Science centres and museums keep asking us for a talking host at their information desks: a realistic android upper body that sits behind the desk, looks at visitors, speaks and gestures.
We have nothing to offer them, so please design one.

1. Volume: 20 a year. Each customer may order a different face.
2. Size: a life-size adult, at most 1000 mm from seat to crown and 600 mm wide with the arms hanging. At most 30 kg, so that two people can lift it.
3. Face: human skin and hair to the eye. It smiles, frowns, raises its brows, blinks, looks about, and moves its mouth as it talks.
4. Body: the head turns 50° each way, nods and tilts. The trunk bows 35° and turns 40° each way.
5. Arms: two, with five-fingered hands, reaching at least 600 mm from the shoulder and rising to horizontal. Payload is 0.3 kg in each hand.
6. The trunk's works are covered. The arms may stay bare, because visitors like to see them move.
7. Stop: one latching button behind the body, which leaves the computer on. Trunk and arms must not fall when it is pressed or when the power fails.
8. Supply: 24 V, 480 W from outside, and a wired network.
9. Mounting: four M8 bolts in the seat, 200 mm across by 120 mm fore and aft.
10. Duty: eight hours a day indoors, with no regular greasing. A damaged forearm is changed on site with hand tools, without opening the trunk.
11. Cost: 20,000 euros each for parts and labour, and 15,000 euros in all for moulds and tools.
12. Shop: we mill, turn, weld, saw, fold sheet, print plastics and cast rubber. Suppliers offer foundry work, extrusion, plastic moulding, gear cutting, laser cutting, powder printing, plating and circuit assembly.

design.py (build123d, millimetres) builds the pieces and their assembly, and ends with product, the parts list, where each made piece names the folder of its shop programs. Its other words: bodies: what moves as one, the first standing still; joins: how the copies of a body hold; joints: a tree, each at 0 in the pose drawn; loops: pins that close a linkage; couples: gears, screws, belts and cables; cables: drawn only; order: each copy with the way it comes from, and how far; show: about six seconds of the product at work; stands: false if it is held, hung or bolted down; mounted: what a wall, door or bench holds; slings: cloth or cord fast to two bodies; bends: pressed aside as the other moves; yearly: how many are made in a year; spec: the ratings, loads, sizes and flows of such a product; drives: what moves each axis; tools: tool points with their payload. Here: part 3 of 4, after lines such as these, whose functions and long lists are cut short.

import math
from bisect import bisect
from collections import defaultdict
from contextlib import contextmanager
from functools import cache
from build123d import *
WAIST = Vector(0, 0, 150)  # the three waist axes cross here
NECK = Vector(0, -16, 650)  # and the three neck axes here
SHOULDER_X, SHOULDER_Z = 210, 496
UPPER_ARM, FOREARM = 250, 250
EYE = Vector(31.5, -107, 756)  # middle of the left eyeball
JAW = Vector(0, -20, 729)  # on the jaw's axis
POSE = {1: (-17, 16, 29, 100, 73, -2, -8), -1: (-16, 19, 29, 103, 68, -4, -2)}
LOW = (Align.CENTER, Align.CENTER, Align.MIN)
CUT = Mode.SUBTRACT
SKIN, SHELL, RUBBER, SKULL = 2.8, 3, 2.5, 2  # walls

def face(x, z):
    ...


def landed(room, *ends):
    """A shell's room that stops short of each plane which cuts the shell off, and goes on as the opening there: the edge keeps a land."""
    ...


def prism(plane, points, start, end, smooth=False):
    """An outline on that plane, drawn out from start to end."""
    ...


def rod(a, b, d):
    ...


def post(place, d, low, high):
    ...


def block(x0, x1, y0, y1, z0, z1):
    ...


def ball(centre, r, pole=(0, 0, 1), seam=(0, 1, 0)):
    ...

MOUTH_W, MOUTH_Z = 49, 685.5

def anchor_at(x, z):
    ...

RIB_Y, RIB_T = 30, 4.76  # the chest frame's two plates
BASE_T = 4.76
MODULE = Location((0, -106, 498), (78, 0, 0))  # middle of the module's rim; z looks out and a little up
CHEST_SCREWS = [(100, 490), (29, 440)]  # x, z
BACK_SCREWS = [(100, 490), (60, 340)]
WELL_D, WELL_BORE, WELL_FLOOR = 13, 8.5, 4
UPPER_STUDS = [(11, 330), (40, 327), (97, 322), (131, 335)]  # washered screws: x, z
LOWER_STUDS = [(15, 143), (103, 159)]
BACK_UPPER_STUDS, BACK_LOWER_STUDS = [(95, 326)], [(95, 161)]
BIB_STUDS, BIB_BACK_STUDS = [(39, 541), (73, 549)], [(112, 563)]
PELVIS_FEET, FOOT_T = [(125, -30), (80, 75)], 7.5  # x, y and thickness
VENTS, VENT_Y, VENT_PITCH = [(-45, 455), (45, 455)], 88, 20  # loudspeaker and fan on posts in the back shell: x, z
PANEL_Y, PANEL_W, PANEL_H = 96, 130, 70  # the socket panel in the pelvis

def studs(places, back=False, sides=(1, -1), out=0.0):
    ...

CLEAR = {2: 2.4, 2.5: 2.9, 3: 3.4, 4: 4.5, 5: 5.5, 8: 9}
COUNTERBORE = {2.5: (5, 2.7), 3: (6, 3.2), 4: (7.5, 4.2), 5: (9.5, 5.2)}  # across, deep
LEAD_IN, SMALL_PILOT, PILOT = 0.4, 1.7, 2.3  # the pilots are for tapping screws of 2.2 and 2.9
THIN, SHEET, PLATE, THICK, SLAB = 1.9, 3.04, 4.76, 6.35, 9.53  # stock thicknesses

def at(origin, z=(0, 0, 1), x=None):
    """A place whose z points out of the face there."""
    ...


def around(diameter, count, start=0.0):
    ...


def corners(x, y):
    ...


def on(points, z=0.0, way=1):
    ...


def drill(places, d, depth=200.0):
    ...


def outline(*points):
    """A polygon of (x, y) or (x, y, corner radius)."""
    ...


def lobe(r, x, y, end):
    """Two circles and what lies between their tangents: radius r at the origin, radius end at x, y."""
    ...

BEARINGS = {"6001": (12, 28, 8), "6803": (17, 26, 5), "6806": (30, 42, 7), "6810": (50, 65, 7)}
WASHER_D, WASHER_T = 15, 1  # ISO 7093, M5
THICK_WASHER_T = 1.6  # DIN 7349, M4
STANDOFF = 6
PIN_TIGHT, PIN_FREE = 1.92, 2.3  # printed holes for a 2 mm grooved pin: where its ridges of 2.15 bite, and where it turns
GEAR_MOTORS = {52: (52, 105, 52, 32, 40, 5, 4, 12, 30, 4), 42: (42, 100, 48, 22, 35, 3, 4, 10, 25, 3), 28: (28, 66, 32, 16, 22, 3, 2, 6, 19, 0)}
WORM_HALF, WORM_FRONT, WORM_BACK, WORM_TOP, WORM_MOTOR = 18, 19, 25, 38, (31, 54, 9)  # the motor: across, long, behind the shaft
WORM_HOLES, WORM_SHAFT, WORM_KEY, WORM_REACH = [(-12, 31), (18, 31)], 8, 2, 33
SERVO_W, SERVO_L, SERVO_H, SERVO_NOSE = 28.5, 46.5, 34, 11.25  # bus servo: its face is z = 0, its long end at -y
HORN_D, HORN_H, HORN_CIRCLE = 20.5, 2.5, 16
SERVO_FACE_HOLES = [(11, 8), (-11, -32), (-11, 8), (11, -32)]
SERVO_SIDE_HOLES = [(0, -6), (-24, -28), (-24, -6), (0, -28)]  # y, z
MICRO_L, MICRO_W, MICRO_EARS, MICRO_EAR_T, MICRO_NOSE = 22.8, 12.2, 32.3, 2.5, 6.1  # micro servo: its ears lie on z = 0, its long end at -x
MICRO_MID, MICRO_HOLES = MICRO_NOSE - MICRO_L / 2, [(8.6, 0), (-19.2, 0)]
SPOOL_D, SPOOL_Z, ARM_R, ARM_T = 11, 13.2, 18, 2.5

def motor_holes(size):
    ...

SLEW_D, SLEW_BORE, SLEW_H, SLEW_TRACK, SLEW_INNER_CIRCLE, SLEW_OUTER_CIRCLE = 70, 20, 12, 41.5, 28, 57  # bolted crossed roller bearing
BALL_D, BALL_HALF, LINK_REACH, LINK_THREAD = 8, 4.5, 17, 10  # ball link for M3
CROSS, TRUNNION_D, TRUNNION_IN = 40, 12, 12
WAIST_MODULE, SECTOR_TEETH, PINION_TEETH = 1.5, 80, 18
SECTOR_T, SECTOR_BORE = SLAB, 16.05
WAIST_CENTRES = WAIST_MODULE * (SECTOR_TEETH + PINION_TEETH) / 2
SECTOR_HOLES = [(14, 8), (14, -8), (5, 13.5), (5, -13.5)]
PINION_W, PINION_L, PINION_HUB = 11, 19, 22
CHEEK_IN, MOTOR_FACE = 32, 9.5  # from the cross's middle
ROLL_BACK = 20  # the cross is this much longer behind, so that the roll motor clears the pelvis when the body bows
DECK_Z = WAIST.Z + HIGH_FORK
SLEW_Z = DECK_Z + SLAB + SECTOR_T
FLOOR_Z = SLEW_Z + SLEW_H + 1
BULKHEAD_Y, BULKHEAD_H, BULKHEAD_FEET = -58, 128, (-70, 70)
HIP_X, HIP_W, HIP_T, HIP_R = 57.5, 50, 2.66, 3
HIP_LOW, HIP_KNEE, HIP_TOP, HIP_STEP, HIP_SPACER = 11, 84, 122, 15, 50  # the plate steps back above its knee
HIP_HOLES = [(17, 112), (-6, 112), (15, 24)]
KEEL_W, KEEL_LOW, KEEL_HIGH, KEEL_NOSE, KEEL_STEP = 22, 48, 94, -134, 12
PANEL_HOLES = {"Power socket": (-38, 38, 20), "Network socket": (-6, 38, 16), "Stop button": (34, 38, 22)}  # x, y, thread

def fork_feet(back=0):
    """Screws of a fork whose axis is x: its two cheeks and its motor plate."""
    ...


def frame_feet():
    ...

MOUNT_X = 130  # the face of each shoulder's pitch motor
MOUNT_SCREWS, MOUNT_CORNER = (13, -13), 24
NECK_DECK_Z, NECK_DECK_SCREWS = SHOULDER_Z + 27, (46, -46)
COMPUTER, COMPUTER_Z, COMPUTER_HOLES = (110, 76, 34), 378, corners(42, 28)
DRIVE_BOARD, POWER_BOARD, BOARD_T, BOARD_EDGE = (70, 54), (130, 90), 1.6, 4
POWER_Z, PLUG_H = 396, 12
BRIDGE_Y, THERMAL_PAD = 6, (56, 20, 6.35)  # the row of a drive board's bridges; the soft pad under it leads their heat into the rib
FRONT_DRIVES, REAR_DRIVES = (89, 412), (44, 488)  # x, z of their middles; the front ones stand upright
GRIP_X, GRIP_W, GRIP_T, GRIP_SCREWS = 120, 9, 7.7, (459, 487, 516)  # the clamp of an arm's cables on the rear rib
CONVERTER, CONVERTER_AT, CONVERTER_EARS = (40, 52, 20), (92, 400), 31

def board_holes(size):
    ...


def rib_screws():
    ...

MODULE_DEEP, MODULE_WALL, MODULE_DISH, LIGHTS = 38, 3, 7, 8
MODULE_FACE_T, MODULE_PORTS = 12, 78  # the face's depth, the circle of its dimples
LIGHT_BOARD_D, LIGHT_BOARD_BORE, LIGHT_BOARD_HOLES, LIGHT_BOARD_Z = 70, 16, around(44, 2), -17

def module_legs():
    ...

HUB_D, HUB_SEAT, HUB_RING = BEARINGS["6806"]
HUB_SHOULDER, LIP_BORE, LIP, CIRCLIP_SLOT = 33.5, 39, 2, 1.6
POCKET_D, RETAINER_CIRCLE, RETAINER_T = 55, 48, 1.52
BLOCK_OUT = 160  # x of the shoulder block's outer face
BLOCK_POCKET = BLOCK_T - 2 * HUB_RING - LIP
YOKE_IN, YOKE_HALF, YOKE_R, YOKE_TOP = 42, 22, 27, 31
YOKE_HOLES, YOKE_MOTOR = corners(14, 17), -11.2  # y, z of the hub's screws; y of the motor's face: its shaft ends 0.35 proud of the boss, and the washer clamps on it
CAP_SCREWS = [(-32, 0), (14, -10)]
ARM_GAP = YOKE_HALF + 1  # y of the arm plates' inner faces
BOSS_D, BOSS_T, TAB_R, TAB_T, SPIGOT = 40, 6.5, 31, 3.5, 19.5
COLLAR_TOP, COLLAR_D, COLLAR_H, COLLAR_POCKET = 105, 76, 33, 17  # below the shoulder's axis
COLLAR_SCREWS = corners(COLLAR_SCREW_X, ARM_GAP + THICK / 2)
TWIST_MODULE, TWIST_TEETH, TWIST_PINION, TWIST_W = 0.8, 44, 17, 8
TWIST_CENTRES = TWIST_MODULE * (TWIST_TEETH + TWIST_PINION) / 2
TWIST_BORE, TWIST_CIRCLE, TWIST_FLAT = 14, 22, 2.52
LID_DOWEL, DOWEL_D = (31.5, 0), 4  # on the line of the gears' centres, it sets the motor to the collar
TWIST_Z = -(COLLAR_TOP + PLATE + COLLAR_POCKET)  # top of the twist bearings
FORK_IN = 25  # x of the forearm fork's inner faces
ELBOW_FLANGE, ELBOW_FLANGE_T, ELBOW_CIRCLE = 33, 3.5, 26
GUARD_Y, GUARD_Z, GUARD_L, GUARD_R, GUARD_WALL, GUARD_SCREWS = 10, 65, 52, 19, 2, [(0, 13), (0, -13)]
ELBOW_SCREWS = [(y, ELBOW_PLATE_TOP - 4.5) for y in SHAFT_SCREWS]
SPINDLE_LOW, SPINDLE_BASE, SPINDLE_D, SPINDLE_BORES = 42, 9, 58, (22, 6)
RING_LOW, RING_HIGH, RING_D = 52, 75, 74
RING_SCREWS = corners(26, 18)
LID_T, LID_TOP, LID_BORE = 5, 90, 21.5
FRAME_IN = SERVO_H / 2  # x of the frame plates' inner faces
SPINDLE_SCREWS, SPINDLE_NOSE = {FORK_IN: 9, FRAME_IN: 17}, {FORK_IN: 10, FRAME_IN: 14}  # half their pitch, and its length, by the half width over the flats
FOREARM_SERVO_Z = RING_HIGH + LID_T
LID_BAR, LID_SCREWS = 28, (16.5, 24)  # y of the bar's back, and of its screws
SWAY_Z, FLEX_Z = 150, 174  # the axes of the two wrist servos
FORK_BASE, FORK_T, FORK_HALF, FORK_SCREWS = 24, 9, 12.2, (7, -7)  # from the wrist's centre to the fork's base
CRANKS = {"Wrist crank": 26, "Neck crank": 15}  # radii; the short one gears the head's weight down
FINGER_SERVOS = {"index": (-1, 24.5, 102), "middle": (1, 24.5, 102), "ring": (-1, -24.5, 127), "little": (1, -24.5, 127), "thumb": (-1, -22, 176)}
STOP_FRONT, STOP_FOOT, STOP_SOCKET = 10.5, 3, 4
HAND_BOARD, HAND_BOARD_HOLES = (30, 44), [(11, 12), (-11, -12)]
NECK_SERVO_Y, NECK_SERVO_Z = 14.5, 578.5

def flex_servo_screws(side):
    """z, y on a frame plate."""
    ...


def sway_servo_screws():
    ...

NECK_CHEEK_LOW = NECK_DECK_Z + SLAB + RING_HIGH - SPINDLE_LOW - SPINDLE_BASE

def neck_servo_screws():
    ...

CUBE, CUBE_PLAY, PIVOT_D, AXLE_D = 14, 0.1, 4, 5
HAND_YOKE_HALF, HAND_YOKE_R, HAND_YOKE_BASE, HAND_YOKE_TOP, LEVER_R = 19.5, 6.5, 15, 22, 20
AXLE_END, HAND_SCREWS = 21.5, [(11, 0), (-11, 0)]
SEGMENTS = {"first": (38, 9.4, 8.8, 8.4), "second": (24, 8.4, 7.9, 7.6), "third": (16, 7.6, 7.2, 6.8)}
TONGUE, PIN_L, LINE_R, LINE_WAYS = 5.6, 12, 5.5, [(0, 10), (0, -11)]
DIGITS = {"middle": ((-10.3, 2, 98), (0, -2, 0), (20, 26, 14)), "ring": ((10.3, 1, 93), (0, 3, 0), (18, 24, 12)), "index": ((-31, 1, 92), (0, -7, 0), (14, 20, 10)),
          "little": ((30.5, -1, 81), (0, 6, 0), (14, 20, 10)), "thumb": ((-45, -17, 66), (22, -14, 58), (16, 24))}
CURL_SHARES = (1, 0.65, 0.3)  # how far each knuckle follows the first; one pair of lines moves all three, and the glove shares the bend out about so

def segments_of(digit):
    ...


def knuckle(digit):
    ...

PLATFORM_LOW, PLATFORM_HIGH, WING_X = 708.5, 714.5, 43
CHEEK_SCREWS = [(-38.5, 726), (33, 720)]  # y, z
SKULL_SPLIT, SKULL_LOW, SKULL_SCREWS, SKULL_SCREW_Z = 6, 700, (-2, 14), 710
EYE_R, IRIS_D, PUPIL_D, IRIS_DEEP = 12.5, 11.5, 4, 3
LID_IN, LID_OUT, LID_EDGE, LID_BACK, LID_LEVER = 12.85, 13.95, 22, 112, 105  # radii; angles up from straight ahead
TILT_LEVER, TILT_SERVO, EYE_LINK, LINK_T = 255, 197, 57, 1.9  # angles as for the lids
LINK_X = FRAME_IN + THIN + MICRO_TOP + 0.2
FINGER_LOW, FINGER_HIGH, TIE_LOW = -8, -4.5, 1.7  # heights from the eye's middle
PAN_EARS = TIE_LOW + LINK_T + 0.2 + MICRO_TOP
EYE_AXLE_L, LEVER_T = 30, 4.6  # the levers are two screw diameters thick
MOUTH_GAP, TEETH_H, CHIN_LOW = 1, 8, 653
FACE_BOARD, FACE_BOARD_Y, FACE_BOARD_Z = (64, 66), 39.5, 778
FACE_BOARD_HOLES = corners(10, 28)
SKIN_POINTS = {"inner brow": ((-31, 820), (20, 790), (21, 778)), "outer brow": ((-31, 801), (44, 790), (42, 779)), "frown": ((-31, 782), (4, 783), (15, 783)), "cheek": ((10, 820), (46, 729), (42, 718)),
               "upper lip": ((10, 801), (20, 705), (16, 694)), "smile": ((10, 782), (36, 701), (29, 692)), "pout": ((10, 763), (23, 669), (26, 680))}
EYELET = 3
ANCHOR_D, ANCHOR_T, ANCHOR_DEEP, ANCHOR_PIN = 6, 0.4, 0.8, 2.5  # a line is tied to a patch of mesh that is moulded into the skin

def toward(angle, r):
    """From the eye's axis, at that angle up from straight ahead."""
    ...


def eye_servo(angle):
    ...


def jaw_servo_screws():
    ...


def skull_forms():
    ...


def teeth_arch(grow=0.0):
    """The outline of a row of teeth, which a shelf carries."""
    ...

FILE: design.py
def make_teeth():
    with BuildPart() as row:
        extrude(teeth_arch(), TEETH_H)
        add([block(x - 0.4, x + 0.4, -120, -90, TEETH_H - 5, TEETH_H + 1) - Solid.extrude(teeth_arch(-1).faces()[0], (0, 0, 20)) for x in (-13, -7, 0, 7, 13)], mode=CUT)
    return row.part


def make_skull_half(front):
    outside, inside = skull_forms()
    y, gum = SKULL_SCREWS[not front], MOUTH_Z + MOUTH_GAP / 2 + TEETH_H
    with BuildPart() as room:
        add(inside)
        add([block(s * WING_X + s * 0.1, s * 80, y - 8, y + 8, SKULL_SCREW_Z - 6, SKULL_SCREW_Z + 6) for s in (1, -1)], mode=CUT)  # pads for the wings
        if front:
            add(block(-40, 40, -130, -94, gum - 1, gum + 2.5), mode=CUT)  # the upper teeth's shelf
    with BuildPart() as half:
        add(outside)
        keep = [(-140, gum), (-85, gum), (-70, SKULL_LOW), (SKULL_SPLIT - 0.1, SKULL_LOW), (SKULL_SPLIT - 0.1, 880), (-140, 880)] if front else [(SKULL_SPLIT + 0.1, SKULL_LOW), (90, SKULL_LOW), (90, 880), (SKULL_SPLIT + 0.1, 880)]
        add(prism(Plane.YZ, keep, -90, 90), mode=Mode.INTERSECT)
        add(room.part, mode=CUT)
        screws = [at((s * (WING_X + 2.6), y, SKULL_SCREW_Z), (-s, 0, 0)) for s in (1, -1)]
        drill(screws, 6.2, 30)
        add(rod((-80, y, SKULL_SCREW_Z), (80, y, SKULL_SCREW_Z), 3.2), mode=CUT)
        if front:
            with BuildSketch(Plane.XZ.offset(90)):
                with Locations((0, EYE.Z)):
                    RectangleRounded(100, 42, 9)
                with Locations(*[(s * x, z) for _, (x, z), _ in SKIN_POINTS.values() if z > gum for s in (1, -1)]):
                    Circle(EYELET / 2)
            extrude(amount=50, mode=CUT)
    return half.part


def make_jaw():
    outside, inside = skull_forms()
    gum, x0 = MOUTH_Z - MOUTH_GAP / 2 - TEETH_H, FRAME_IN + HORN_H
    with BuildPart() as chin:
        add(outside)
        add(block(-60, 60, -140, -90, CHIN_LOW, gum), mode=Mode.INTERSECT)
        add(landed(inside, Plane.YX.offset(-CHIN_LOW)) - block(-60, 60, -140, -80, gum - 2.5, gum + 1), mode=CUT)
        add([rod((s * x, -80, z), (s * x, -130, z), EYELET) for _, (x, z), _ in SKIN_POINTS.values() if z < gum for s in (1, -1)], mode=CUT)
    with BuildPart() as jaw:
        add(chin.part)
        with BuildSketch(Plane.YZ, mode=Mode.PRIVATE) as ramus:
            with Locations((JAW.Y, JAW.Z)):
                Circle(11)
            add(outline((JAW.Y - 6, JAW.Z - 4), (-36, 719, 6), (-66, 713, 15), (-95, 684, 5), (-95, gum - 1), (-84, gum - 1), (-84, 684, 8), (-62, 704, 12), (-28, 709, 10), (JAW.Y + 4, JAW.Z - 6)))
        for s in (1, -1):
            add(Solid.extrude((Plane.YZ.offset(s * x0) * ramus.sketch_local).faces()[0], (s * 4, 0, 0)))
        drill([at((x0 + 4, JAW.Y + y, JAW.Z + z), (1, 0, 0)) for y, z in around(HORN_CIRCLE, 4, 45)], CLEAR[2], 5)
        drill([at((-x0 - 4, JAW.Y, JAW.Z), (-1, 0, 0))], 4.3, 5)
    return jaw.part


def make_skin_anchor():
    with BuildPart() as patch:
        Cylinder(ANCHOR_D / 2, ANCHOR_T, align=LOW)
    return patch.part


def make_eyeball():
    """It looks along -y."""
    with BuildPart() as eye:
        add(ball((0, 0, 0), EYE_R))
        extrude(Plane.XY.offset(1.5) * lobe(4, 0, ARM_R, 2.6), -LEVER_T)
        add(block(-15, 15, -3.3, 15, FINGER_LOW - 0.2, FINGER_HIGH + 0.2), mode=CUT)
        drill([at((0, 0, -EYE_R), (0, 0, -1))], PIN_FREE, PIN_L + 1.5)
        drill([at((0, -EYE_R, 0), (0, -1, 0))], IRIS_D + 0.1, IRIS_DEEP)
        drill(on([(0, ARM_R)], 1.5), SMALL_PILOT)
    return eye.part


def make_iris(pupil=False):
    with BuildPart() as iris:
        add(ball((0, 0, 0), EYE_R))
        add(rod((0, IRIS_DEEP - EYE_R, 0), (0, -20, 0), PUPIL_D if pupil else IRIS_D), mode=Mode.INTERSECT)
        if not pupil:
            add(rod((0, 0, 0), (0, -20, 0), PUPIL_D), mode=CUT)
    return iris.part


@cache
def make_eyelid():
    """The left one, round the point of the eyes' axis on the middle plane."""
    lever = toward(LID_LEVER, ARM_R)
    with BuildPart() as lid:
        add(ball((EYE.X, 0, 0), LID_OUT, (1, 0, 0), (0, 0, -1)))
        add(prism(Plane.YZ, [(0, 0), *[tuple(toward(a, 30))[1:] for a in (LID_EDGE, 67, LID_BACK)]], 10, EYE.X + 12), mode=Mode.INTERSECT)
        add(rod((7.3, 0, 0), (EYE.X - LID_IN + 0.6, 0, 0), 5.2))
        extrude(Plane.YZ.offset(LINK_X - 0.2) * lobe(3, lever.Y, lever.Z, 2.6), -3)
        add(post(at((LINK_X - 0.2, lever.Y, lever.Z), (1, 0, 0)), 5, -LEVER_T, 0))
        add(ball((EYE.X, 0, 0), LID_IN, (1, 0, 0), (0, 0, -1)), mode=CUT)
        drill([at((7.3, 0, 0), (-1, 0, 0))], PIN_FREE, 9)
        drill([at((LINK_X - 0.2, lever.Y, lever.Z), (1, 0, 0))], SMALL_PILOT)
    return lid.part


def make_eye_frame():
    """Round the same point."""
    lever, shelf = toward(TILT_LEVER, ARM_R), PAN_EARS - MICRO_EAR_T
    with BuildPart() as frame:
        with BuildSketch(Plane.XY.offset(FINGER_LOW)):
            add(outline((-7, 6), (7, 6), (16, 15), (EYE.X + 3, 15), (EYE.X + 3, 21, 3), (-EYE.X - 3, 21, 3), (-EYE.X - 3, 15), (-16, 15)))
            for s in (1, -1):
                add(Pos(s * EYE.X, 0) * lobe(3, 0, 17, 2.5))
        extrude(amount=FINGER_HIGH - FINGER_LOW)
        for s in (1, -1):
            extrude(Plane.YZ.offset(s * 3.2) * lobe(3.2, 9, -3, 2.5), s * 3.9)
        add([block(-7, 7, 6.5, 11, FINGER_LOW, shelf), block(-11, 6, 6.5, 40, shelf - 3, shelf)])
        add(block(-MICRO_W / 2 - 0.3, 7, ARM_R - MICRO_NOSE - 0.3, ARM_R - MICRO_NOSE + MICRO_L + 0.3, shelf - 4, shelf + 1), mode=CUT)
        add(prism(Plane.YZ, [(21, FINGER_LOW + 1), (15, FINGER_LOW + 1), (11, -13), (lever.Y, lever.Z + 2.6), (lever.Y, lever.Z - 2.6), (14, -18)], LINK_X - 3.2, LINK_X - 0.2))
        add(post(at((LINK_X - 0.2, lever.Y, lever.Z), (1, 0, 0)), 5.6, -LEVER_T, 0))
        drill([at((8, 0, 0), (1, 0, 0))], PIN_FREE, 16)
        drill(on([(s * EYE.X, 0) for s in (1, -1)], FINGER_HIGH), PIN_TIGHT, 4)
        drill(on([(0, ARM_R - x) for x, _ in MICRO_HOLES], shelf), SMALL_PILOT, 6)
        drill([at((LINK_X - 0.2, lever.Y, lever.Z), (1, 0, 0))], SMALL_PILOT)
    return frame.part


def make_tie_bar():
    with BuildPart() as bar:
        with BuildSketch():
            SlotCenterToCenter(2 * EYE.X, 5.2)
            add(lobe(2.5, 0, ARM_R, 2.5))
        extrude(amount=LINK_T)
        drill(on([(EYE.X, 0), (-EYE.X, 0), (0, ARM_R)], LINK_T), 2.5)
    return bar.part


def make_eye_link():
    with BuildPart() as link:
        extrude(lobe(2.6, EYE_LINK, 0, 2.6), LINK_T)
        add(block(4, EYE_LINK - 4, -1, 1, 0, 3.2))  # a rib against buckling
        drill(on([(0, 0), (EYE_LINK, 0)], LINK_T), 2.5)
    return link.part


# ------------------------------------------------------------------ placing, joints and order of assembly
PLACES, BODIES, STANDARD = defaultdict(list), defaultdict(list), {}
JOINS, JOINTS, DRIVES, COUPLES, LOOPS, CABLES, TOOLS, ORDER = [], [], [], [], [], [], [], []
BENCH = [ORDER]  # the lists of steps that are open
HAND = {1: "left", -1: "right"}
SCREWS = {"cap": ("Screw", "ISO4762"), "button": ("Button screw", "ISO7380"), "countersunk": ("Countersunk screw", "ISO10642"), "set": ("Set screw", "ISO4026"), "tapping": ("Tapping screw", "TAPPING")}
X, Y, Z = Vector(1, 0, 0), Vector(0, 1, 0), Vector(0, 0, 1)


def numbers(v):
    return [round(c, 4) for c in v]


class Frame:
    """Coordinates on a body. On the right side (-1) they are the mirror image of the left side's."""

    def __init__(self, body, origin=Location(), side=1):
        self.body, self.origin, self.side = body, origin, side

    def __mul__(self, place):
        return Frame(self.body, self.origin * place, self.side)

    def of(self, other):
        """The same coordinates on another's body."""
        return Frame(other.body, self.origin, self.side)

    def point(self, p=(0, 0, 0)):
        p = (self.origin * Pos(Vector(p))).position
        return Vector(self.side * p.X, p.Y, p.Z)

    def way(self, v):
        return self.point(v) - self.point()

    def hinge(self, name, axis, limits=None, angle=0, **more):
        """The frame of the body that turns about this origin. Limits and angle count from the straight pose."""
        joint = {"name": name, "type": "hinge", "on": self.body, "moves": name, "at": numbers(self.point()), "axis": numbers(self.way(axis) * self.side), **more}
        JOINTS.append(joint | {"range": [v - angle for v in limits]} if limits else joint)
        return Frame(name, self.origin * Location((0, 0, 0), tuple(axis), angle), self.side)

    def place(self, name, even="y"):
        """A copy at this origin. even: the coordinate in which the piece is symmetric, or mirrored from its twin."""
        x, z = (self.way(v) * (self.side if even == letter else 1) for v, letter in ((X, "x"), (Z, "z")))
        PLACES[name].append(Location(Plane(self.point(), x, z)))
        BODIES[self.body].append(copy := f"{name}-{len(PLACES[name])}")
        return copy

    def fit(self, copies, *moves, **how):
        """A step of the order; the moves lead from the place outward."""
        step = {"put": [copies] if isinstance(copies, str) else copies, **how}
        if len(moves) == 1:
            step |= {"from": numbers(self.way(moves[0]).normalized()), "travel": round(Vector(moves[0]).length)}
        elif moves:
            step["path"] = [numbers(self.way(m)) for m in moves]
        BENCH[-1].append(step)

    def put(self, name, *moves, even="y", **how):
        self.fit(copy := self.place(name, even), *moves, **how)
        return copy

    def screws(self, kind, d, length, places, *moves):
        size = f"{'' if kind == 'tapping' else 'M'}{d}x{length}"
        name = f"{SCREWS[kind][0]} {size}"
        STANDARD[name] = f"{SCREWS[kind][1]} {size}"
        return [(self * p).put(name, *moves or [Z * (length + 6)]) for p in places]

    def bearing(self, size, inner, *moves):
        self.fit(rings := [self.place(f"Bearing {size} outer ring"), self.of(inner).place(f"Bearing {size} inner ring")], *moves)
        return rings

    def motor(self, name, output, turning, *moves, even="y"):
        """A drive's case here, and its output in the frame that turns."""
        self.fit(pair := [self.place(name, even), turning.place(output)], *moves)
        return pair

    def loop(self, other, axis=None):
        pin = {"axis": numbers(self.way(axis))} if axis else {"type": "ball"}
        LOOPS.append({"between": [other.body, self.body], "at": numbers(self.point()), **pin})


@contextmanager
def aside(name):
    """What is put within is built as a group."""
    BENCH.append([])
    yield f"@{name}"
    ORDER.append({"group": name, "steps": BENCH.pop()})


def drive(link, by, rated, peak, speed, **more):
    DRIVES.append({"joint": link.body, "by": by, "rated": rated, "peak": peak, "speed": speed, **more})


def couple(follower, leader, ratio, **how):
    COUPLES.append({"follows": follower.body, "drive": leader.body, "ratio": ratio, **how})


def join(a, b, how):
    JOINS.append([a, b, how])


def spacers(frame, name, points, length):
    """Spacers on the frame's z = 0; gives the frame on top of them."""
    for x, y in points:
        (frame * Pos(x, y)).put(name, Z * 20)
    return frame * Pos(0, 0, length)


# ------------------------------------------------------------------ pelvis and waist
PELVIS = Frame("pelvis")
WAIST_PITCH = (PELVIS * Pos(WAIST)).hinge("waist pitch", X, (-30, 40))
WAIST_ROLL = WAIST_PITCH.hinge("waist roll", Y, (-20, 20))
CHEST = WAIST_ROLL.hinge("waist yaw", Z, (-45, 45)) * Pos(-WAIST)
BODIES["pelvis"] = []
WAIST_RATIO = SECTOR_TEETH / PINION_TEETH


def waist_motor(face, link, sector, ratio, screws, pinion_at):
    """A gear motor on its plate, with the pinion on its shaft."""
    rotor = face.hinge(f"{link.body} pinion", Z)
    drive(link, face.motor("Gear motor 52", "Gear motor 52 shaft", rotor, -Z * 50), 60, 120, 27, brake=True)
    face.screws("cap", 5, *screws)
    wheel = rotor * pinion_at
    wheel.fit(pinion := wheel.place("Waist pinion"), wheel.way(Z).dot(face.way(Z)) * Z * 40)
    wheel.screws("set", 4, 5, [at((-GEAR_MOTORS[52][7] / 2 + 0.01 - 5, 0, PINION_L - 4), -X)])
    couple(rotor, link, ratio, between=[pinion, sector])


def waist_fork(fork, link, level, sector, ratio, back=0):
    """Motor plate and cheeks round the cross; the fork's axis is x, and its feet point to -z."""
    face = fork * at((MOTOR_FACE + back, 0, -WAIST_CENTRES), X, Y)
    with aside(f"{link.body} drive") as group:
        face.put(f"{level} motor plate", even="x")
        waist_motor(face, link, sector, ratio, (12, on(motor_holes(52), SLAB - COUNTERBORE[5][1])), Pos(0, 0, CROSS / 2 - 0.5 - MOTOR_FACE))
    fork.fit(group, -Z * 60)
    for s in (1, -1):
        cheek = fork * at((s * CHEEK_IN + back * (s > 0), 0, 0), -s * X, -s * Y)
        with aside(f"{link.body} cheek {'AB'[s < 0]}") as group:
            cheek.put(f"{level} waist cheek")
            (cheek * Pos(0, 0, -BEARINGS["6001"][2])).bearing("6001", WAIST_PITCH, Z * 20)
        cheek.fit(group, -Z * 90)


def build_waist():
    lower, upper = PELVIS * Pos(WAIST), WAIST_ROLL * at((0, 0, 0), -Z, Y)
    with aside("waist") as group:
        cross, sectors = WAIST_PITCH.put("Waist cross"), []
        for way, back in ((X, 0), (-X, 0), (Y, ROLL_BACK), (-Y, 0)):
            join((WAIST_PITCH * at(way * (CROSS / 2 + back), way)).put("Trunnion", Z * 30), cross, "press")
        for fork, back in ((lower, 0), (upper, ROLL_BACK)):
            seat_ = fork.of(WAIST_PITCH) * at(X * (CROSS / 2 + back), X, -Z)
            sectors.append(seat_.put("Tilt sector", Z * 40))
            seat_.screws("cap", 5, 12, on(SECTOR_HOLES, SECTOR_T - COUNTERBORE[5][1]))
        waist_fork(upper, WAIST_ROLL, "Upper", sectors[1], WAIST_RATIO, ROLL_BACK)
        deck = CHEST.of(WAIST_ROLL) * Pos(0, 0, DECK_Z)
        deck.put("Spine deck", Z * 40)
        deck.screws("countersunk", 5, 16, on([(y, x) for x, y in fork_feet(ROLL_BACK)], SLAB))
        yaw_sector = (deck * Pos(0, 0, SLAB)).put("Yaw sector", Z * 40)
        slew = deck * Pos(0, 0, SLAB + SECTOR_T)
        slew.fit([slew.place("Yaw bearing outer ring"), slew.of(CHEST).place("Yaw bearing inner ring")], Z * 40)
        slew.screws("cap", 3, 25, on(around(SLEW_OUTER_CIRCLE, 6), SLEW_H - COUNTERBORE[3][1]))
        waist_fork(lower, WAIST_PITCH, "Lower", sectors[0], -WAIST_RATIO)
    PELVIS.put("Base plate")
    PELVIS.fit(group, Z * 60)
    PELVIS.screws("countersunk", 5, 12, on(fork_feet(), 0, -1))
    return yaw_sector


BULKHEAD = PELVIS * at((0, BULKHEAD_Y, 0), -Y)
PANEL = PELVIS * at((0, PANEL_Y, BASE_T), Y, -X)


def build_pelvis():
    with aside("bulkhead") as group:
        (BULKHEAD * Pos(0, BASE_T, -SLAB)).put("Bulkhead")
        (BULKHEAD * Pos(0, (KEEL_LOW + KEEL_HIGH) / 2)).put("Keel", Z * 30)
        BULKHEAD.screws("cap", 5, 20, on([(0, KEEL_LOW + 10), (0, KEEL_HIGH - 10)], -SLAB, -1))
    PELVIS.fit(group, -Y * 60)
    with aside("socket panel") as group:
        (PANEL * Pos(0, 0, -SLAB)).put("Socket panel")
        for name, (x, y, d) in PANEL_HOLES.items():
            (PANEL * Pos(x, y)).put(name, Z * 50)
            (PANEL * Pos(x, y, -6)).put(f"Panel nut M{d}", -Z * 40)
    PELVIS.fit(group, Y * 60)
    PELVIS.screws("countersunk", 5, 12, on(frame_feet(), 0, -1))
    for side, hand in HAND.items():
        half = Frame("pelvis", side=side)
        half.put(f"{hand.title()} pelvis shell", X * 160, even="x")
        half.screws("cap", 4, 12, on(PELVIS_FEET, BASE_T + FOOT_T))
        wall = half * at((HIP_X, BULKHEAD_Y, 0), -Y)
        bracket = wall * Pos(0, 0, HIP_SPACER + HIP_STEP + HIP_T)
        lengths = [HIP_SPACER + HIP_STEP * (y < HIP_KNEE) for _, y in HIP_HOLES]
        for (x, y), length in zip(HIP_HOLES, lengths):
            (wall * Pos(x, y)).put(f"Standoff M4x{length}", Z * 90)
        bracket.put(f"{hand.title()} hip bracket", Z * 50, even="x")
        wall.screws("button", 4, 10, [Pos(x, y, length + HIP_T) for (x, y), length in zip(HIP_HOLES, lengths)])


# ------------------------------------------------------------------ twist unit and cross joint, for forearms and neck
def build_twist_unit(ring, spindle, name):
    """The ring with its bearings, and the spindle in them."""
    ring.put("Twist ring")
    for k in (0, 1):
        (ring * Pos(0, 0, RING_LOW + LIP + k * HUB_RING)).bearing("6806", spindle, Z * 30)
    spindle.put(name, -Z * 50)
    (spindle * Pos(0, 0, RING_LOW + LIP + 2 * HUB_RING)).put("Circlip", Z * 20, even="x")


def twist_servo(ring, spindle, lid, *moves):
    face = at((0, 0, RING_HIGH + lid), -Z, -X)
    return (ring * face).motor("Bus servo", "Bus servo horn", spindle * face, *moves, even="x")


def horn_screws(spindle, half, lid):
    spindle.screws("cap", 2, SPINDLE_NOSE[half] + 2, on(around(HORN_CIRCLE, 4, 45), RING_HIGH + lid - HORN_H - SPINDLE_NOSE[half], -1))


def build_cross_joint(fork, cross, yoke):
    with aside(f"{yoke.body} joint") as group:
        block_ = fork.put("Joint fork")
        cross.put("Joint cross", Z * 30)
        for s in (1, -1):
            join((fork * at(s * Y * (AXLE_D / 2 + 0.3), s * Y)).put("Pin 4x10", Z * 20), block_, "press")
        eye = yoke.put("Joint yoke", Z * 40, even="x")
        join((yoke * at(-X * AXLE_END, -X)).put("Joint axle", Z * 50), eye, "press")
    return group


class Pushrod:
    """A servo's crank, and the rod from its ball to a ball on the yoke. face: the servo's, with the crank at rest on +x."""

    def __init__(self, piece, face, link, ball_, rest, under=False):
        self.piece, self.face, self.link, self.ball = piece, face, link, ball_
        self.pin = at((CRANKS[piece], 0, HORN_H - BALL_HALF), -Z) if under else Pos(CRANKS[piece], 0, HORN_H + SHEET + BALL_HALF)
        span = lambda turn, end: ((face * Rot(0, 0, turn) * self.pin).point() - end.point()).length
        self.length = span(0, rest)
        turn = 0
        for _ in range(8):
            turn -= (span(turn, ball_) - self.length) / (span(turn + 0.5, ball_) - span(turn - 0.5, ball_))
        self.crank = face.hinge(f"{link.body} crank", Z, angle=turn)

    def servo(self, turn, *moves):
        return (self.face * Rot(0, 0, turn)).motor("Bus servo", "Bus servo horn", self.crank, *moves, even="x")

    def finish(self, way):
        (self.crank * Pos(0, 0, HORN_H)).put(self.piece, Z * 20)
        self.crank.screws("cap", 2, 5, on(around(HORN_CIRCLE, 4, 45), HORN_H + SHEET))
        ends, name = (self.crank * self.pin, self.ball), f"{self.link.body} rod"
        along = (ends[1].origin.position - ends[0].origin.position).normalized()
        JOINTS.append({"name": name, "type": "ball", "on": self.crank.body, "moves": name, "at": numbers(ends[0].point()), "axis": numbers((ends[1].point() - ends[0].point()).normalized())})
        sockets = [Frame(name, Location(Plane(end.origin.position, s * along, end.origin.z_axis.direction - along * along.dot(end.origin.z_axis.direction))), end.side) for s, end in zip((1, -1), ends)]
        self.ball.loop(sockets[1])
        stud = round(self.length - 2 * (LINK_REACH - 6))
        with aside(name) as group:
            STANDARD[f"Rod M3x{stud}"] = f"ROD M3x{stud}"
            (sockets[0] * at(X * (self.length + stud) / 2, X)).put(f"Rod M3x{stud}")
            for socket, end in zip(sockets, ends):
                socket.fit([socket.place("Ball link socket"), end.place("Ball link ball")], -X * 15)
        self.face.fit(group, way)
        for end, length in zip(ends, (12, 16)):
            end.screws("cap", 3, length, [Pos(0, 0, BALL_HALF)])


AXLE_BALL, LEVER_BALL = at(-X * (AXLE_END + BALL_HALF), -X), at((HAND_YOKE_HALF + BALL_HALF, -LEVER_R, 0), X)


def micro_servo(seat_, name, output, limits, turn=0, liners=False):
    """A micro servo whose ears lie on this frame; gives the frame of its spool or arm, and the pair."""
    rotor = seat_.hinge(name, Z, limits) * Rot(0, 0, turn)
    pair = seat_.motor("Micro servo", output, rotor, Z * 30)
    seat_.screws("cap", 2, 5, on(MICRO_HOLES[:1] if liners else MICRO_HOLES, MICRO_EAR_T))
    if liners:
        seat_.put("Liner stop", Z * 20)
        seat_.screws("cap", 2, 8, on(MICRO_HOLES[1:], MICRO_EAR_T + STOP_FOOT))
    return rotor, pair

# ------------------------------------------------------------------ arms and hands
class Arm:
    def __init__(self, side):
        self.side, self.hand = side, HAND[side]
        pitch, abduction, twist, elbow, palm_down, deviation, flexion = POSE[side]
        self.chest = Frame(CHEST.body, Pos(SHOULDER_X, 0, SHOULDER_Z), side)
        self.shoulder = self.chest.hinge(f"{self.hand} shoulder pitch", -X, (-25, 105), pitch)
        self.upper = self.shoulder.hinge(f"{self.hand} abduction", -Y, (-15, 90), abduction)
        self.twist = self.upper.hinge(f"{self.hand} arm twist", -Z, (-45, 45), twist)
        self.elbow = (self.twist * Pos(0, 0, -UPPER_ARM)).hinge(f"{self.hand} elbow", -X, (0, 130), elbow) * Rot(180, 0, 0)
        self.forearm = (self.elbow * Rot(0, 0, -90)).hinge(f"{self.hand} forearm twist", Z, (-90, 90), palm_down)
        # Each wrist axis has its whole range while the other is straight. The controller limits the two together: at 20 sideways the yoke's lever meets the fork at 47 down
        self.cross = (self.forearm * Pos(0, 0, FOREARM)).hinge(f"{self.hand} wrist deviation", Y, (-30, 30), deviation)
        self.palm = self.cross.hinge(f"{self.hand} wrist flexion", X, (-60, 60), flexion)
        self.spools, self.segments = {}, {}

    def bearing_pair(self, floor, inner):
        """Two bearings under the floor of a pocket, and their retainer on it."""
        for k in (2, 1):
            (floor * Pos(0, 0, -k * HUB_RING)).bearing("6806", inner, Z * 40)
        floor.put("Retainer", Z * 30)
        floor.screws("button", 3, 6, on(around(RETAINER_CIRCLE, 3), RETAINER_T))

    def build_shoulder(self):
        """Gives the group of shoulder and upper arm, down to the elbow's fork."""
        yoke, hub, front = self.shoulder * at((0, 0, 0), -Y), self.shoulder * at(-X * YOKE_IN, -X, -Y), self.upper * at(-Y * ARM_GAP, -Y)
        boss, rear = front * Pos(0, 0, THICK) * Rot(0, 0, -90), front * Pos(0, 0, -2 * ARM_GAP)
        mount, housing = self.chest * at(X * (MOUNT_X - SHOULDER_X), X, Y), self.chest * at(X * (MOUNT_X + SLAB - SHOULDER_X), -X, -Y)
        with aside(f"{self.hand} upper arm") as whole:
            journal_ = yoke.put(f"{self.hand.title()} shoulder yoke", even="x")
            hub.put("Shoulder hub", Z * 20)
            hub.screws("cap", 4, 10, on(YOKE_HOLES, SHOULDER_X - YOKE_IN - BLOCK_OUT - 1 - COUNTERBORE[4][1]))
            face = Pos(0, 0, -YOKE_MOTOR)
            shaft = self.upper * at((0, 0, 0), -Y, -Z) * face
            drive(self.upper, (yoke * face).motor("Gear motor 42", "Gear motor 42 shaft", shaft, -Z * 80), 13, 26, 90, brake=True)
            yoke.screws("cap", 3, 12, on(motor_holes(42), YOKE_HALF - COUNTERBORE[3][1]))
            (yoke * Pos(0, 0, YOKE_HALF - BEARINGS["6803"][2])).bearing("6803", self.upper, Z * 30)
            front.put("Arm front plate", Z * 30, even="x")
            boss.put("Shoulder boss", Z * 30)
            boss.screws("button", 5, 10, [Pos(TAB_R, 0, TAB_T)])
            end = shaft * Pos(0, 0, GEAR_MOTORS[42][8])
            end.put("Washer M4", Z * 10)
            end.screws("button", 4, 10, [Pos(0, 0, THICK_WASHER_T)])
            with aside(f"{self.hand} rear plate") as group:
                seats = [rear.put("Arm rear plate", even="x"), journal_]
                for race, seat_ in zip((rear * Pos(0, 0, -BEARINGS["6810"][2])).bearing("6810", self.shoulder, Z * 20), seats):
                    join(race, seat_, "press")
            rear.fit(group, -Z * 90)
            self.build_collar()
            self.build_elbow()
            cap = self.shoulder * Pos(0, 0, YOKE_TOP)
            cap.put(f"{self.hand.title()} shoulder cap", Z * 20, even="x")
            cap.screws("cap", 3, 10, on(CAP_SCREWS, 5))
            with aside(f"{self.hand} shoulder block") as group:
                housing.put("Shoulder block", even="x")
                self.bearing_pair(housing * Pos(0, 0, -BLOCK_POCKET) * Rot(0, 0, 90), self.shoulder)
            housing.fit(group, Z * 40)
            (hub * Pos(0, 0, SHOULDER_X - YOKE_IN - BLOCK_OUT + LIP + 2 * HUB_RING)).put("Circlip", Z * 20, even="x")
            with aside(f"{self.hand} pitch drive") as group:
                mount.put("Motor mount")
                drive(self.shoulder, mount.motor("Gear motor 52", "Gear motor 52 shaft", self.shoulder * at(X * (MOUNT_X - SHOULDER_X), X, -Y), -Z * 50), 15, 30, 120, brake=True)
                mount.screws("cap", 5, 12, on(motor_holes(52), SLAB - COUNTERBORE[5][1]))
            mount.fit(group, -Z * 50)
            mount.screws("cap", 4, 16, on(corners(MOUNT_CORNER, MOUNT_CORNER), 0, -1))
        return whole

    def build_collar(self):
        lid, shaft = self.upper * Pos(0, 0, -COLLAR_TOP), self.twist * Pos(0, 0, TWIST_Z)
        collar, axis = lid * Pos(0, 0, -PLATE), lid * Pos(-TWIST_CENTRES, 0)
        ratio = TWIST_TEETH / TWIST_PINION
        rotor = axis.hinge(f"{self.hand} twist pinion", Z) * Rot(0, 0, 180 / TWIST_PINION + POSE[self.side][2] * ratio)
        with aside(f"{self.hand} twist drive") as group:
            plate = lid.put("Collar lid")
            join((lid * at((*LID_DOWEL, 0), -Z)).put("Pin 4x10", Z * 20), plate, "press")
            drive(self.twist, (axis * Rot(180, 0, 0)).motor("Gear motor 28", "Gear motor 28 shaft", rotor * Rot(180, 0, 0), -Z * 30), 5, 10, 90)
            axis.screws("countersunk", 3, 10, on(motor_holes(28), -PLATE, -1))
            wheel = rotor * Pos(0, 0, 2 - PLATE - COLLAR_POCKET)
            pinion = wheel.put("Twist pinion", -Z * 25)
            wheel.screws("set", 3, 3, [at((GEAR_MOTORS[28][7] / 2 + 2.5, 0, TWIST_W + 3), X)])
        lid.fit(group, -Z * 90)
        with aside(f"{self.hand} collar") as group:
            collar.put("Collar")
            self.bearing_pair(collar * Pos(0, 0, -COLLAR_POCKET), self.twist)
            shaft.put("Twist shaft", -Z * 40, even="x")
            couple(rotor, self.twist, ratio, between=[pinion, shaft.put("Twist gear", Z * 30)])
            shaft.screws("cap", 3, 16, on(around(TWIST_CIRCLE, 4, 45), 2 + TWIST_W))
        collar.fit(group, -Z * 40)
        collar.screws("cap", 4, 40, on(COLLAR_SCREWS, COUNTERBORE[4][1] - COLLAR_H, -1))

    def build_elbow(self):
        centre = self.twist * Pos(0, 0, -UPPER_ARM)
        plates = {s: centre * at(s * X * WORM_HALF, s * X, s * Y) for s in (1, -1)}
        with aside(f"{self.hand} elbow") as whole:
            drive(self.elbow, centre.motor("Worm gear motor", "Worm gear motor shaft", self.elbow * at((0, 0, 0), X, Z), even="x"), 6, 12, 90)  # the worm holds without a brake
            for s, plate in plates.items():
                with aside(f"{self.hand} elbow plate {'AB'[s < 0]}") as group:
                    plate.put(f"{HAND[s * self.side].title()} elbow plate", even="x")
                    (plate * Pos(0, 0, THICK - BEARINGS["6803"][2])).bearing("6803", self.elbow, Z * 20)
                plate.fit(group, Z * 30)
                plate.screws("countersunk", 4, 12, on([(s * y, z) for y, z in WORM_HOLES], THICK))
                fork = self.elbow * at(s * X * FORK_IN, s * X, Z)
                fork.put("Elbow fork", Z * 20)
                (fork * Pos(0, 0, PLATE)).put("Elbow hub", Z * 20)
                fork.screws("button", 3, 8, on(around(ELBOW_CIRCLE, 3, 60), PLATE + ELBOW_FLANGE_T))
        centre.fit(whole, -Z * 40)
        for plate in plates.values():
            plate.screws("button", 4, 12, on(ELBOW_SCREWS, THICK))
        for (s, plate), name in zip(plates.items(), ("Loom guard", "Plug box")):
            middle = plate * Pos(s * GUARD_Y, GUARD_Z, THICK)
            middle.put(name, Z * 30, even="y" if s < 0 else "x")
            middle.screws("cap", 3, 8, on(GUARD_SCREWS, GUARD_WALL), Z * 35)

    def build_forearm(self):
        arm_, wrist = self.forearm, self.forearm * Pos(0, 0, FOREARM)
        plates = {s: arm_ * at(s * X * (FRAME_IN + THIN / 2), -X, Z) for s in (-1, 1)}
        sway = Pushrod("Wrist crank", arm_ * at((SERVO_W / 2 - FRAME_IN, FRAME_IN, SWAY_Z), Y, -X), self.cross, self.palm * AXLE_BALL, wrist * AXLE_BALL, under=True)
        flex = Pushrod("Wrist crank", arm_ * at((FRAME_IN, 0, FLEX_Z), X, -Y), self.palm, self.palm * LEVER_BALL, wrist * LEVER_BALL)
        with aside(f"{self.hand} forearm") as whole:
            build_twist_unit(arm_, self.elbow, "Forearm spindle")
            arm_.put("Forearm lid", Z * 30, even="x")
            arm_.screws("countersunk", 3, 12, on(RING_SCREWS, FOREARM_SERVO_Z))
            drive(arm_, twist_servo(arm_, self.elbow, LID_T, -Z * 30), 1.4, 4.1, 180)
            horn_screws(self.elbow, FORK_IN, LID_T)
            for s, plate in plates.items():
                outside = lambda points: on(points, -s * THIN / 2, -s)
                plate.put("Inner forearm plate" if s < 0 else "Outer forearm plate", -s * Z * 30, even="z")
                plate.screws("button", 3, 8, outside([(LID_TOP - 5, y) for y in LID_SCREWS]))
                plate.screws("button", 2.5, 8, outside([(FOREARM_SERVO_Z - SERVO_SIDE_HOLES[2][1], SERVO_SIDE_HOLES[2][0])]))
                if s < 0:
                    drive(self.cross, sway.servo(0, Z * 50), 1.4, 4.1, 180)
                    plate.screws("button", 2.5, 6, outside(sway_servo_screws()))
                    drive(self.palm, flex.servo(0, Z * 50), 1.05, 3.1, 180, **{"with": self.cross.body})  # levers of 26 and 20
                    wrist.fit(build_cross_joint(wrist, self.cross, self.palm), X * 50)
                plate.screws("button", 2.5, 6, outside(flex_servo_screws(1)))
                plate.screws("button", 3, 8, outside([(FOREARM - FORK_BASE - FORK_T / 2, y) for y in FORK_SCREWS]))
            for digit, (s, y, z) in FINGER_SERVOS.items():
                self.spools[digit] = micro_servo(arm_ * at((s * (FRAME_IN + THIN), y, z), s * X, -Z), f"{self.hand} {digit} spool", "Micro servo spool", None, liners=True)
            sway.finish((X - Z) * 20)
            flex.finish(Z * 20)
            holes = [(self.side * x, y) for x, y in HAND_BOARD_HOLES]
            self.board = spacers(arm_ * at((0, SERVO_W / 2, FLEX_Z + 12), Y, -X), "Spacer M2.5x3", holes, 3)
            self.board.put("Hand board", Z * 20, even="x")
            self.board.screws("button", 2.5, 8, on(holes, BOARD_T))
            self.build_hand()
        self.elbow.fit(whole, Z * 20, Y * 60)
        self.elbow.screws("button", 4, 10, [at((sx * (FORK_IN + PLATE), sy * SPINDLE_SCREWS[FORK_IN], SPINDLE_LOW + SPINDLE_BASE / 2), sx * X) for sx, sy in corners(1, 1)])

    def build_digit(self, digit):
        """Gives the frame, the glove's length and the copy of each segment."""
        def pin(link, tongue):
            way = X if digit in ("ring", "little") else -X
            join((link * at(-way * PIN_L / 2, way)).put("Grooved pin 2x12", Z * 45), tongue, "press")

        joint, curl, done = self.palm * knuckle(digit), DIGITS[digit][2], []
        spool, pair = self.spools[digit]
        with aside(f"{self.hand} {digit}") as group:
            for k, name in enumerate(segments_of(digit)):
                link = joint.hinge(f"{self.hand} {digit}{f' {k + 1}' * (k > 0)}", X, None if k else (0, 70 if digit == "thumb" else 90), curl[k])
                copy = link.put(f"{name.title()} finger segment", *[Z * 25] * (k > 0), even="x")
                if k:
                    pin(link, copy)
                    couple(link, done[0][0], CURL_SHARES[k], cable=True)
                else:
                    drive(link, pair, 0.06, 0.18, 120)
                    couple(spool, link, sum(CURL_SHARES[:len(curl)]) * 2 * LINE_R / SPOOL_D, cable=True)
                done.append((link, f"Glove {name} length", copy))
                joint = link * Pos(0, 0, SEGMENTS[name][0])
        done[0][0].fit(group, Z * 25)
        pin(done[0][0], done[0][2])
        self.segments[digit] = [link for link, _, _ in done]
        return done

    def build_hand(self):
        gloves = []
        with aside(f"{self.hand} hand") as group:
            palm = self.palm.put(f"{self.hand.title()} palm", even="x")
            for digit in DIGITS:
                gloves += self.build_digit(digit)
        self.palm.fit(group, Z * 20)
        self.palm.screws("cap", 4, 12, on(HAND_SCREWS, HAND_YOKE_TOP + 6), Z * 26, -Y * 45)
        for link, name, inside in [(self.palm, f"{self.hand.title()} glove", palm), *gloves]:
            glove = link.put(name, even="x", along=inside)
            if inside != palm:
                join(glove, inside, "press")
        TOOLS.append({"on": palm, "at": numbers(self.palm.point((0, -25, 75))), "payload_kg": 0.3})


ARMS = [Arm(side) for side in HAND]

# ------------------------------------------------------------------ neck and head
NECK_UNIT = CHEST * at((0, NECK.Y, NECK_DECK_Z + RING_HIGH + SLAB), -Z, X)
NECK_YAW = (CHEST * Pos(NECK)).hinge("neck yaw", Z, (-60, 60)) * Rot(0, 0, 180)
NECK_ROLL = NECK_YAW.hinge("neck roll", Y, (-15, 15))
NECK_PITCH = NECK_ROLL.hinge("neck pitch", -X, (-20, 20))
SKULL_FRAME = CHEST.of(NECK_PITCH)


def build_neck():
    spindle = NECK_UNIT.of(NECK_YAW)
    sides = [NECK_YAW * Rot(0, 0, turn) * at((FRAME_IN, 0, -NECK.Z), X, Y) for turn in (0, 180)]
    rods = [Pushrod("Neck crank", side * Pos(NECK_SERVO_Y, NECK_SERVO_Z) * Rot(0, 0, 180), link, NECK_PITCH * end, NECK_YAW * end) for side, link, end in zip(sides, (NECK_PITCH, NECK_ROLL), (LEVER_BALL, AXLE_BALL))]
    with aside("neck") as whole:
        build_twist_unit(NECK_UNIT, spindle, "Neck spindle")
        with aside("neck deck") as group:
            NECK_UNIT.put("Neck deck")
            drive(NECK_YAW, twist_servo(NECK_UNIT, spindle, SLAB, -Z * 20), 1.4, 4.1, 180)
            NECK_UNIT.screws("cap", 2.5, 12, on(SERVO_FACE_HOLES[::2], RING_HIGH, -1))
            NECK_UNIT.screws("cap", 2.5, 10, on(SERVO_FACE_HOLES[1::2], RING_HIGH + COUNTERBORE[2.5][1], -1))
        NECK_UNIT.fit(group, Z * 30)
        NECK_UNIT.screws("cap", 3, 12, on(RING_SCREWS, RING_HIGH + SLAB - COUNTERBORE[3][1]))
        horn_screws(spindle, FRAME_IN, SLAB)
        for side in sides:
            side.put("Neck cheek", Z * 30)
            side.screws("button", 4, 8, on([(s * SPINDLE_SCREWS[FRAME_IN], NECK_CHEEK_LOW + SPINDLE_BASE / 2) for s in (1, -1)], THIN))
            if side is sides[0]:
                drive(NECK_PITCH, rods[0].servo(0, -Z * 50), 1.8, 5.4, 130, **{"with": NECK_ROLL.body})  # levers of 15 and 20
                drive(NECK_ROLL, rods[1].servo(0, Z * 50), 2.4, 7, 100)  # of 15 and 26
                NECK_YAW.fit(build_cross_joint(NECK_YAW, NECK_ROLL, NECK_PITCH), Z * 30)
            side.screws("button", 2.5, 6, on(neck_servo_screws(), THIN))
            side.screws("button", 3, 8, on([(x, NECK.Z - FORK_BASE - FORK_T / 2) for x in FORK_SCREWS], THIN))
        for pushrod in rods:
            pushrod.finish(Z * 20)
    return whole


def eye_link(lever, angle, servo, link):
    """The link from a lever of the eyes' axis to the arm of a micro servo, which stays parallel to it."""
    pin = lever * at(toward(angle, ARM_R) + X * LINK_X, X, toward(servo, 1))
    bar = pin.hinge(f"{lever.body} link", Z)
    bar.put("Eye link", Z * 15)
    (pin * Pos(EYE_LINK, 0)).of(link).loop(bar, Z)
    for end in (pin, (pin * Pos(EYE_LINK, 0)).of(link)):
        end.screws("tapping", 2.2, 6.5, [Pos(0, 0, LINK_T + 0.2)])


def build_eyes(base, arms):
    axis = SKULL_FRAME * Pos(0, EYE.Y, EYE.Z)
    tilt = axis.hinge("eye tilt", X, (-30, 30))
    with aside("eye frame") as group:
        frame = tilt.put("Eye frame")
        ears = tilt * at((0, ARM_R, PAN_EARS), -Z, -Y)
        pan_arm = ears.hinge("eye pan arm", -Z) * Rot(0, 0, 180)
        pair = ears.motor("Micro servo", "Micro servo arm", pan_arm, -Y * 30)
        ears.screws("tapping", 2.2, 6.5, on(MICRO_HOLES, 0, -1))
    axis.fit(group, Z * 40)
    join((axis * at(-X * EYE_AXLE_L / 2, X)).put("Grooved pin 2x30", Z * 50), base, "press")
    eyes = {}
    for side, hand in HAND.items():
        lid = Frame(axis.body, axis.origin, side).hinge(f"{hand} eyelid", X, (-33, 47))
        eyes[side] = (tilt * Pos(side * EYE.X, 0)).hinge("eye pan" if side > 0 else "right eye", Z, (-30, 30) if side > 0 else None)
        with aside(f"{hand} eye") as group:
            eyeball = eyes[side].put("Eyeball")
            eyes[side].fit(iris := [eyes[side].place("Iris"), eyes[side].place("Pupil")], -Y * 10)
            join(iris[0], eyeball, "glue")
            lid.put(f"{hand.title()} eyelid", toward(67, 20), even="x")
        lid.fit(group, X * 40)
        join((eyes[side].of(tilt) * Pos(0, 0, (FINGER_LOW + FINGER_HIGH - PIN_L) / 2 + 0.2)).put("Grooved pin 2x12", -Z * 20), frame, "press")
        rotor, by = arms[side, 180]
        drive(lid, by, 0.06, 0.18, 400)
        eye_link(lid, LID_LEVER, 180, rotor)
    drive(eyes[1], pair, 0.06, 0.18, 400)
    drive(tilt, arms[1, TILT_SERVO][1], 0.06, 0.18, 400)
    eye_link(tilt, TILT_LEVER, TILT_SERVO, arms[1, TILT_SERVO][0])
    bar = (eyes[1] * Pos(0, ARM_R, TIE_LOW)).hinge("tie bar", Z) * Pos(-EYE.X, 0)
    bar.put("Tie bar", Y * 0.1 + X * 80)
    (bar * Pos(-EYE.X, 0)).of(eyes[-1]).loop(bar, Z)
    (bar * Pos(0, ARM_R)).of(pan_arm).loop(bar, Z)
    for eye in eyes.values():
        eye.screws("tapping", 2.2, 6.5, [Pos(0, ARM_R, TIE_LOW + LINK_T + 0.2)])
    bar.of(pan_arm).screws("tapping", 2.2, 6.5, on([(0, ARM_R)], -0.2, -1))


FACE_SPOOLS = {}
FACE_BOARD_AT = SKULL_FRAME * at((0, FACE_BOARD_Y + BOARD_T, FACE_BOARD_Z), -Y)


def build_head():
    head, arms = SKULL_FRAME, {}
    cheeks = {side: Frame(head.body, at(X * (FRAME_IN + THIN), X, Y), side) for side in HAND}
    base = head.put("Head base", Z * 60)
    head.screws("cap", 4, 12, on([(x, NECK.Y + y) for x, y in HAND_SCREWS], NECK.Z + HAND_YOKE_TOP + 6))
    jaw = (head * Pos(JAW)).hinge("jaw", X, (0, 10))
    face = at(X * FRAME_IN, X, Z)
    drive(jaw, (head * Pos(JAW) * face).motor("Bus servo", "Bus servo horn", jaw * face, X * 50, even="x"), 0.8, 1.4, 180)  # the servo's current limit is set so: 12 N at the teeth
    for (side, hand), cheek in zip(HAND.items(), cheeks.values()):
        with aside(f"{hand} head cheek") as group:
            (head * at(X * (FRAME_IN if side > 0 else -FRAME_IN - THIN), X, Y)).put(f"{hand.title()} head cheek")
            for point, (spool, *_) in SKIN_POINTS.items():
                FACE_SPOOLS[side, point], pair = micro_servo(cheek * Pos(spool), f"{hand} {point}", "Micro servo spool", (0, 100))  # it winds in 10 mm
                drive(FACE_SPOOLS[side, point], pair, 0.06, 0.18, 400)
            for angle, lever, name in [(180, LID_LEVER, f"{hand} eyelid arm"), (TILT_SERVO, TILT_LEVER, "eye tilt arm")][:1 + (side > 0)]:
                arms[side, angle] = micro_servo(cheek * Pos(eye_servo(angle).Y, eye_servo(angle).Z) * Rot(0, 0, 180), name, "Micro servo arm", None, -lever)
        cheek.fit(group, Z * 3, Y * 140)
        cheek.screws("tapping", 2.9, 9.5, on(CHEEK_SCREWS[1:]))
        cheek.screws("button", 2.5, 6, on(jaw_servo_screws()))
    build_eyes(base, arms)
    FACE_BOARD_AT.put("Face board", -Z * 30)
    FACE_BOARD_AT.screws("tapping", 2.2, 6.5, on(FACE_BOARD_HOLES, 0, -1))
    with aside("jaw") as group:
        mandible = head.of(jaw).put("Jaw")
        join((head.of(jaw) * Pos(0, 0, MOUTH_Z - MOUTH_GAP / 2 - TEETH_H)).put("Teeth", Z * 15), mandible, "glue")
    jaw.fit(group, (0, -30, -30))
    for cheek in cheeks.values():
        cheek.screws("tapping", 2.9, 9.5, on(CHEEK_SCREWS[:1]))
    (jaw * face).screws("cap", 2, 6, on(around(HORN_CIRCLE, 4, 45), HORN_H + 4))
    pivot = head * Pos(JAW) * at(-X * (FRAME_IN + THIN), -X)
    spacers(pivot, "Spacer M2x6", [(0, 0)], STANDOFF).screws("cap", 2, 8, [Pos()])
    with aside("face skull") as group:
        skull = head.put("Face skull")
        join((head * at((0, 0, MOUTH_Z + MOUTH_GAP / 2 + TEETH_H), -Z, -X)).put("Teeth", Z * 15), skull, "glue")
    head.fit(group, -Y * 150)
    head.put("Skull cap", Y * 80)
    head.screws("tapping", 2.9, 13, [at((s * (WING_X + 2.6), y, SKULL_SCREW_Z), s * X) for s in (1, -1) for y in SKULL_SCREWS])
    with aside("face skin") as group:
        head.fit(anchors := [Frame(head.body, anchor_at(*patch), side).place("Skin anchor", "x") for side in HAND for _, _, patch in SKIN_POINTS.values()])
        skin = head.put("Face skin", -Y * 150)
        for anchor in anchors:
            join(skin, anchor, "overmould")
    head.fit(group, along=skull)  # skin and wig are stretched over the head like a hood, not threaded on
    head.put("Wig", along=skin)
    for hand in HAND.values():
        join(head.put(f"{hand.title()} eyebrow", -Y * 15), skin, "sew")


# ------------------------------------------------------------------ chest
FRONT_RIB, REAR_RIB = CHEST * at(-Y * (RIB_Y + RIB_T), -Y), CHEST * at(Y * (RIB_Y + RIB_T), Y, -X)
DRIVE_BOARDS = {(s, front): (FRONT_RIB * Pos(s * FRONT_DRIVES[0], FRONT_DRIVES[1], STANDOFF) * Rot(0, 0, 90) if front else REAR_RIB * Pos(-s * REAR_DRIVES[0], REAR_DRIVES[1], STANDOFF)) for s in (1, -1) for front in (True, False)}
POWER_BOARD_AT = REAR_RIB * Pos(0, POWER_Z, STANDOFF)


def board(frame, name, size):
    spacers(frame * Pos(0, 0, -STANDOFF), "Spacer M3x6", board_holes(size), STANDOFF)
    frame.put(name, Z * 20)
    frame.screws("button", 3, 12, on(board_holes(size), BOARD_T))


def build_chest(yaw_sector):
    floor = CHEST * Pos(0, 0, FLOOR_Z)
    with aside("chest floor") as group:
        floor.put("Chest floor")
        face = floor * at((WAIST_CENTRES, 0, SLAB), -Z, Y)
        waist_motor(face, CHEST, yaw_sector, -WAIST_RATIO, (16, on(motor_holes(52), SLAB)), at((0, 0, FLOOR_Z + SLAB - SLEW_Z + SECTOR_T - 0.5), -Z, X))
    floor.fit(group, Z * 40)
    floor.screws("cap", 3, 20, on(around(SLEW_INNER_CIRCLE, 6), SLAB))
    for rib, front in ((REAR_RIB, False), (FRONT_RIB, True)):
        with aside("front rib" if front else "rear rib") as group:
            plate = (CHEST * at(Y * (-RIB_Y if front else RIB_Y + RIB_T), -Y)).put("Front rib" if front else "Rear rib")
            for s in (1, -1):
                join((DRIVE_BOARDS[s, front] * Pos(0, BRIDGE_Y, -STANDOFF)).put("Thermal pad", Z * 20), plate, "glue")  # by its acrylic adhesive face; the board squeezes it
                board(DRIVE_BOARDS[s, front], "Drive board", DRIVE_BOARD)
            if front:
                (rib * Pos(0, COMPUTER_Z)).put("Computer", Z * 20)
                rib.screws("button", 3, 10, on([(x, COMPUTER_Z + z) for x, z in COMPUTER_HOLES], -RIB_T, -1))
            else:
                board(POWER_BOARD_AT, "Power board", POWER_BOARD)
                for s, name in ((1, "Converter 12 V"), (-1, "Converter 6 V")):
                    case = rib * Pos(s * CONVERTER_AT[0], CONVERTER_AT[1])
                    case.put(name, Z * 20)
                    case.screws("button", 3, 6, on([(0, CONVERTER_EARS), (0, -CONVERTER_EARS)], 2))
                    grip = rib * Pos(s * GRIP_X, 0, GRIP_T)
                    (grip * Rot(0, 180, 0)).put("Cable grip", -Z * 20)
                    grip.put("Cable grip", Z * 20)
                    grip.screws("cap", 3, 20, on([(0, z) for z in GRIP_SCREWS], GRIP_T))
        rib.fit(group, Z * 80)
        if not front:
            for arm_ in ARMS:
                arm_.chest.fit(arm_.build_shoulder(), X * 140)
            CHEST.fit(build_neck(), Z * 70)
        rib.screws("button", 4, 10, on([(x if front else -x, z) for x, z in rib_screws()]))


def build_module():
    module = CHEST * MODULE
    module.put("Module housing", Z * 80)
    module.screws("cap", 4, 8, [leg * Pos(0, 0, WELL_FLOOR) for leg in module_legs()])
    with aside("module face") as group:
        plate = module.put("Module face")
        for k in range(LIGHTS):
            join((module * Rot(0, 0, (k + 0.5) * 360 / LIGHTS)).put("Light guide", Z * 20), plate, "glue")
        join(module.put("Camera", -Z * 30), plate, "glue")
        (module * Pos(0, 0, LIGHT_BOARD_Z - BOARD_T)).put("Light board", -Z * 30)
        module.screws("tapping", 2.2, 6.5, on(LIGHT_BOARD_HOLES, LIGHT_BOARD_Z - BOARD_T, -1))
    module.fit(group, Z * 40)
    module.screws("tapping", 2.2, 9.5, on(around(MODULE_PORTS, 4), -8))


def washered(frame, places, thickness):
    for place in places:
        (frame * place * Pos(0, 0, thickness)).put("Washer M5", Z * 10)
        frame.screws("tapping", 4.8, 13, [place * Pos(0, 0, thickness + WASHER_T)])


def build_covers():
    with aside("back shell") as group:
        CHEST.put("Back shell")
        for (x, z), name, grip, length in zip(VENTS, ("Loudspeaker", "Fan"), (1.5, 10), (9.5, 16)):
            vent = CHEST * at((x, VENT_Y, z), -Y)
            vent.put(name, Z * 30)
            vent.screws("tapping", 2.9, length, on(corners(VENT_PITCH, VENT_PITCH), grip))
    CHEST.fit(group, Y * 110)
    REAR_RIB.screws("cap", 4, 8, on([(s * x, z) for x, z in BACK_SCREWS for s in (1, -1)], WELL_FLOOR))
    for side, hand in HAND.items():
        Frame(CHEST.body, side=side).put(f"{hand.title()} chest shell", -Y * 110, even="x")
        FRONT_RIB.screws("cap", 4, 8, on([(side * x, z) for x, z in CHEST_SCREWS], WELL_FLOOR))
    for name, back, upper, lower in (("Belly cover", False, UPPER_STUDS, LOWER_STUDS), ("Back cover", True, BACK_UPPER_STUDS, BACK_LOWER_STUDS)):
        CHEST.put(name, Y * (130 if back else -130))
        washered(CHEST, studs(upper, back), RUBBER)
        washered(PELVIS, studs(lower, back), RUBBER)
    CHEST.put("Neck skin", Z * 180)
    washered(CHEST, studs(BIB_STUDS) + studs(BIB_BACK_STUDS, True), SKIN)


YAW_SECTOR = build_waist()
build_pelvis()
build_chest(YAW_SECTOR)
build_covers()
build_module()
build_head()
for limb in ARMS:
    limb.build_forearm()


# ------------------------------------------------------------------ cables and lines
BLACK_WIRE, RED_WIRE, GREY_WIRE = "black rubber", "red plastic", "#8a8c8e plastic"
LINE = "white plastic"  # nylon that pulls; it carries no current
CORES = {-1: "#5a3420 plastic", 0: RED_WIRE, 1: "#e0801c plastic"}  # of a micro servo's flat lead: ground, 6 V, pulse
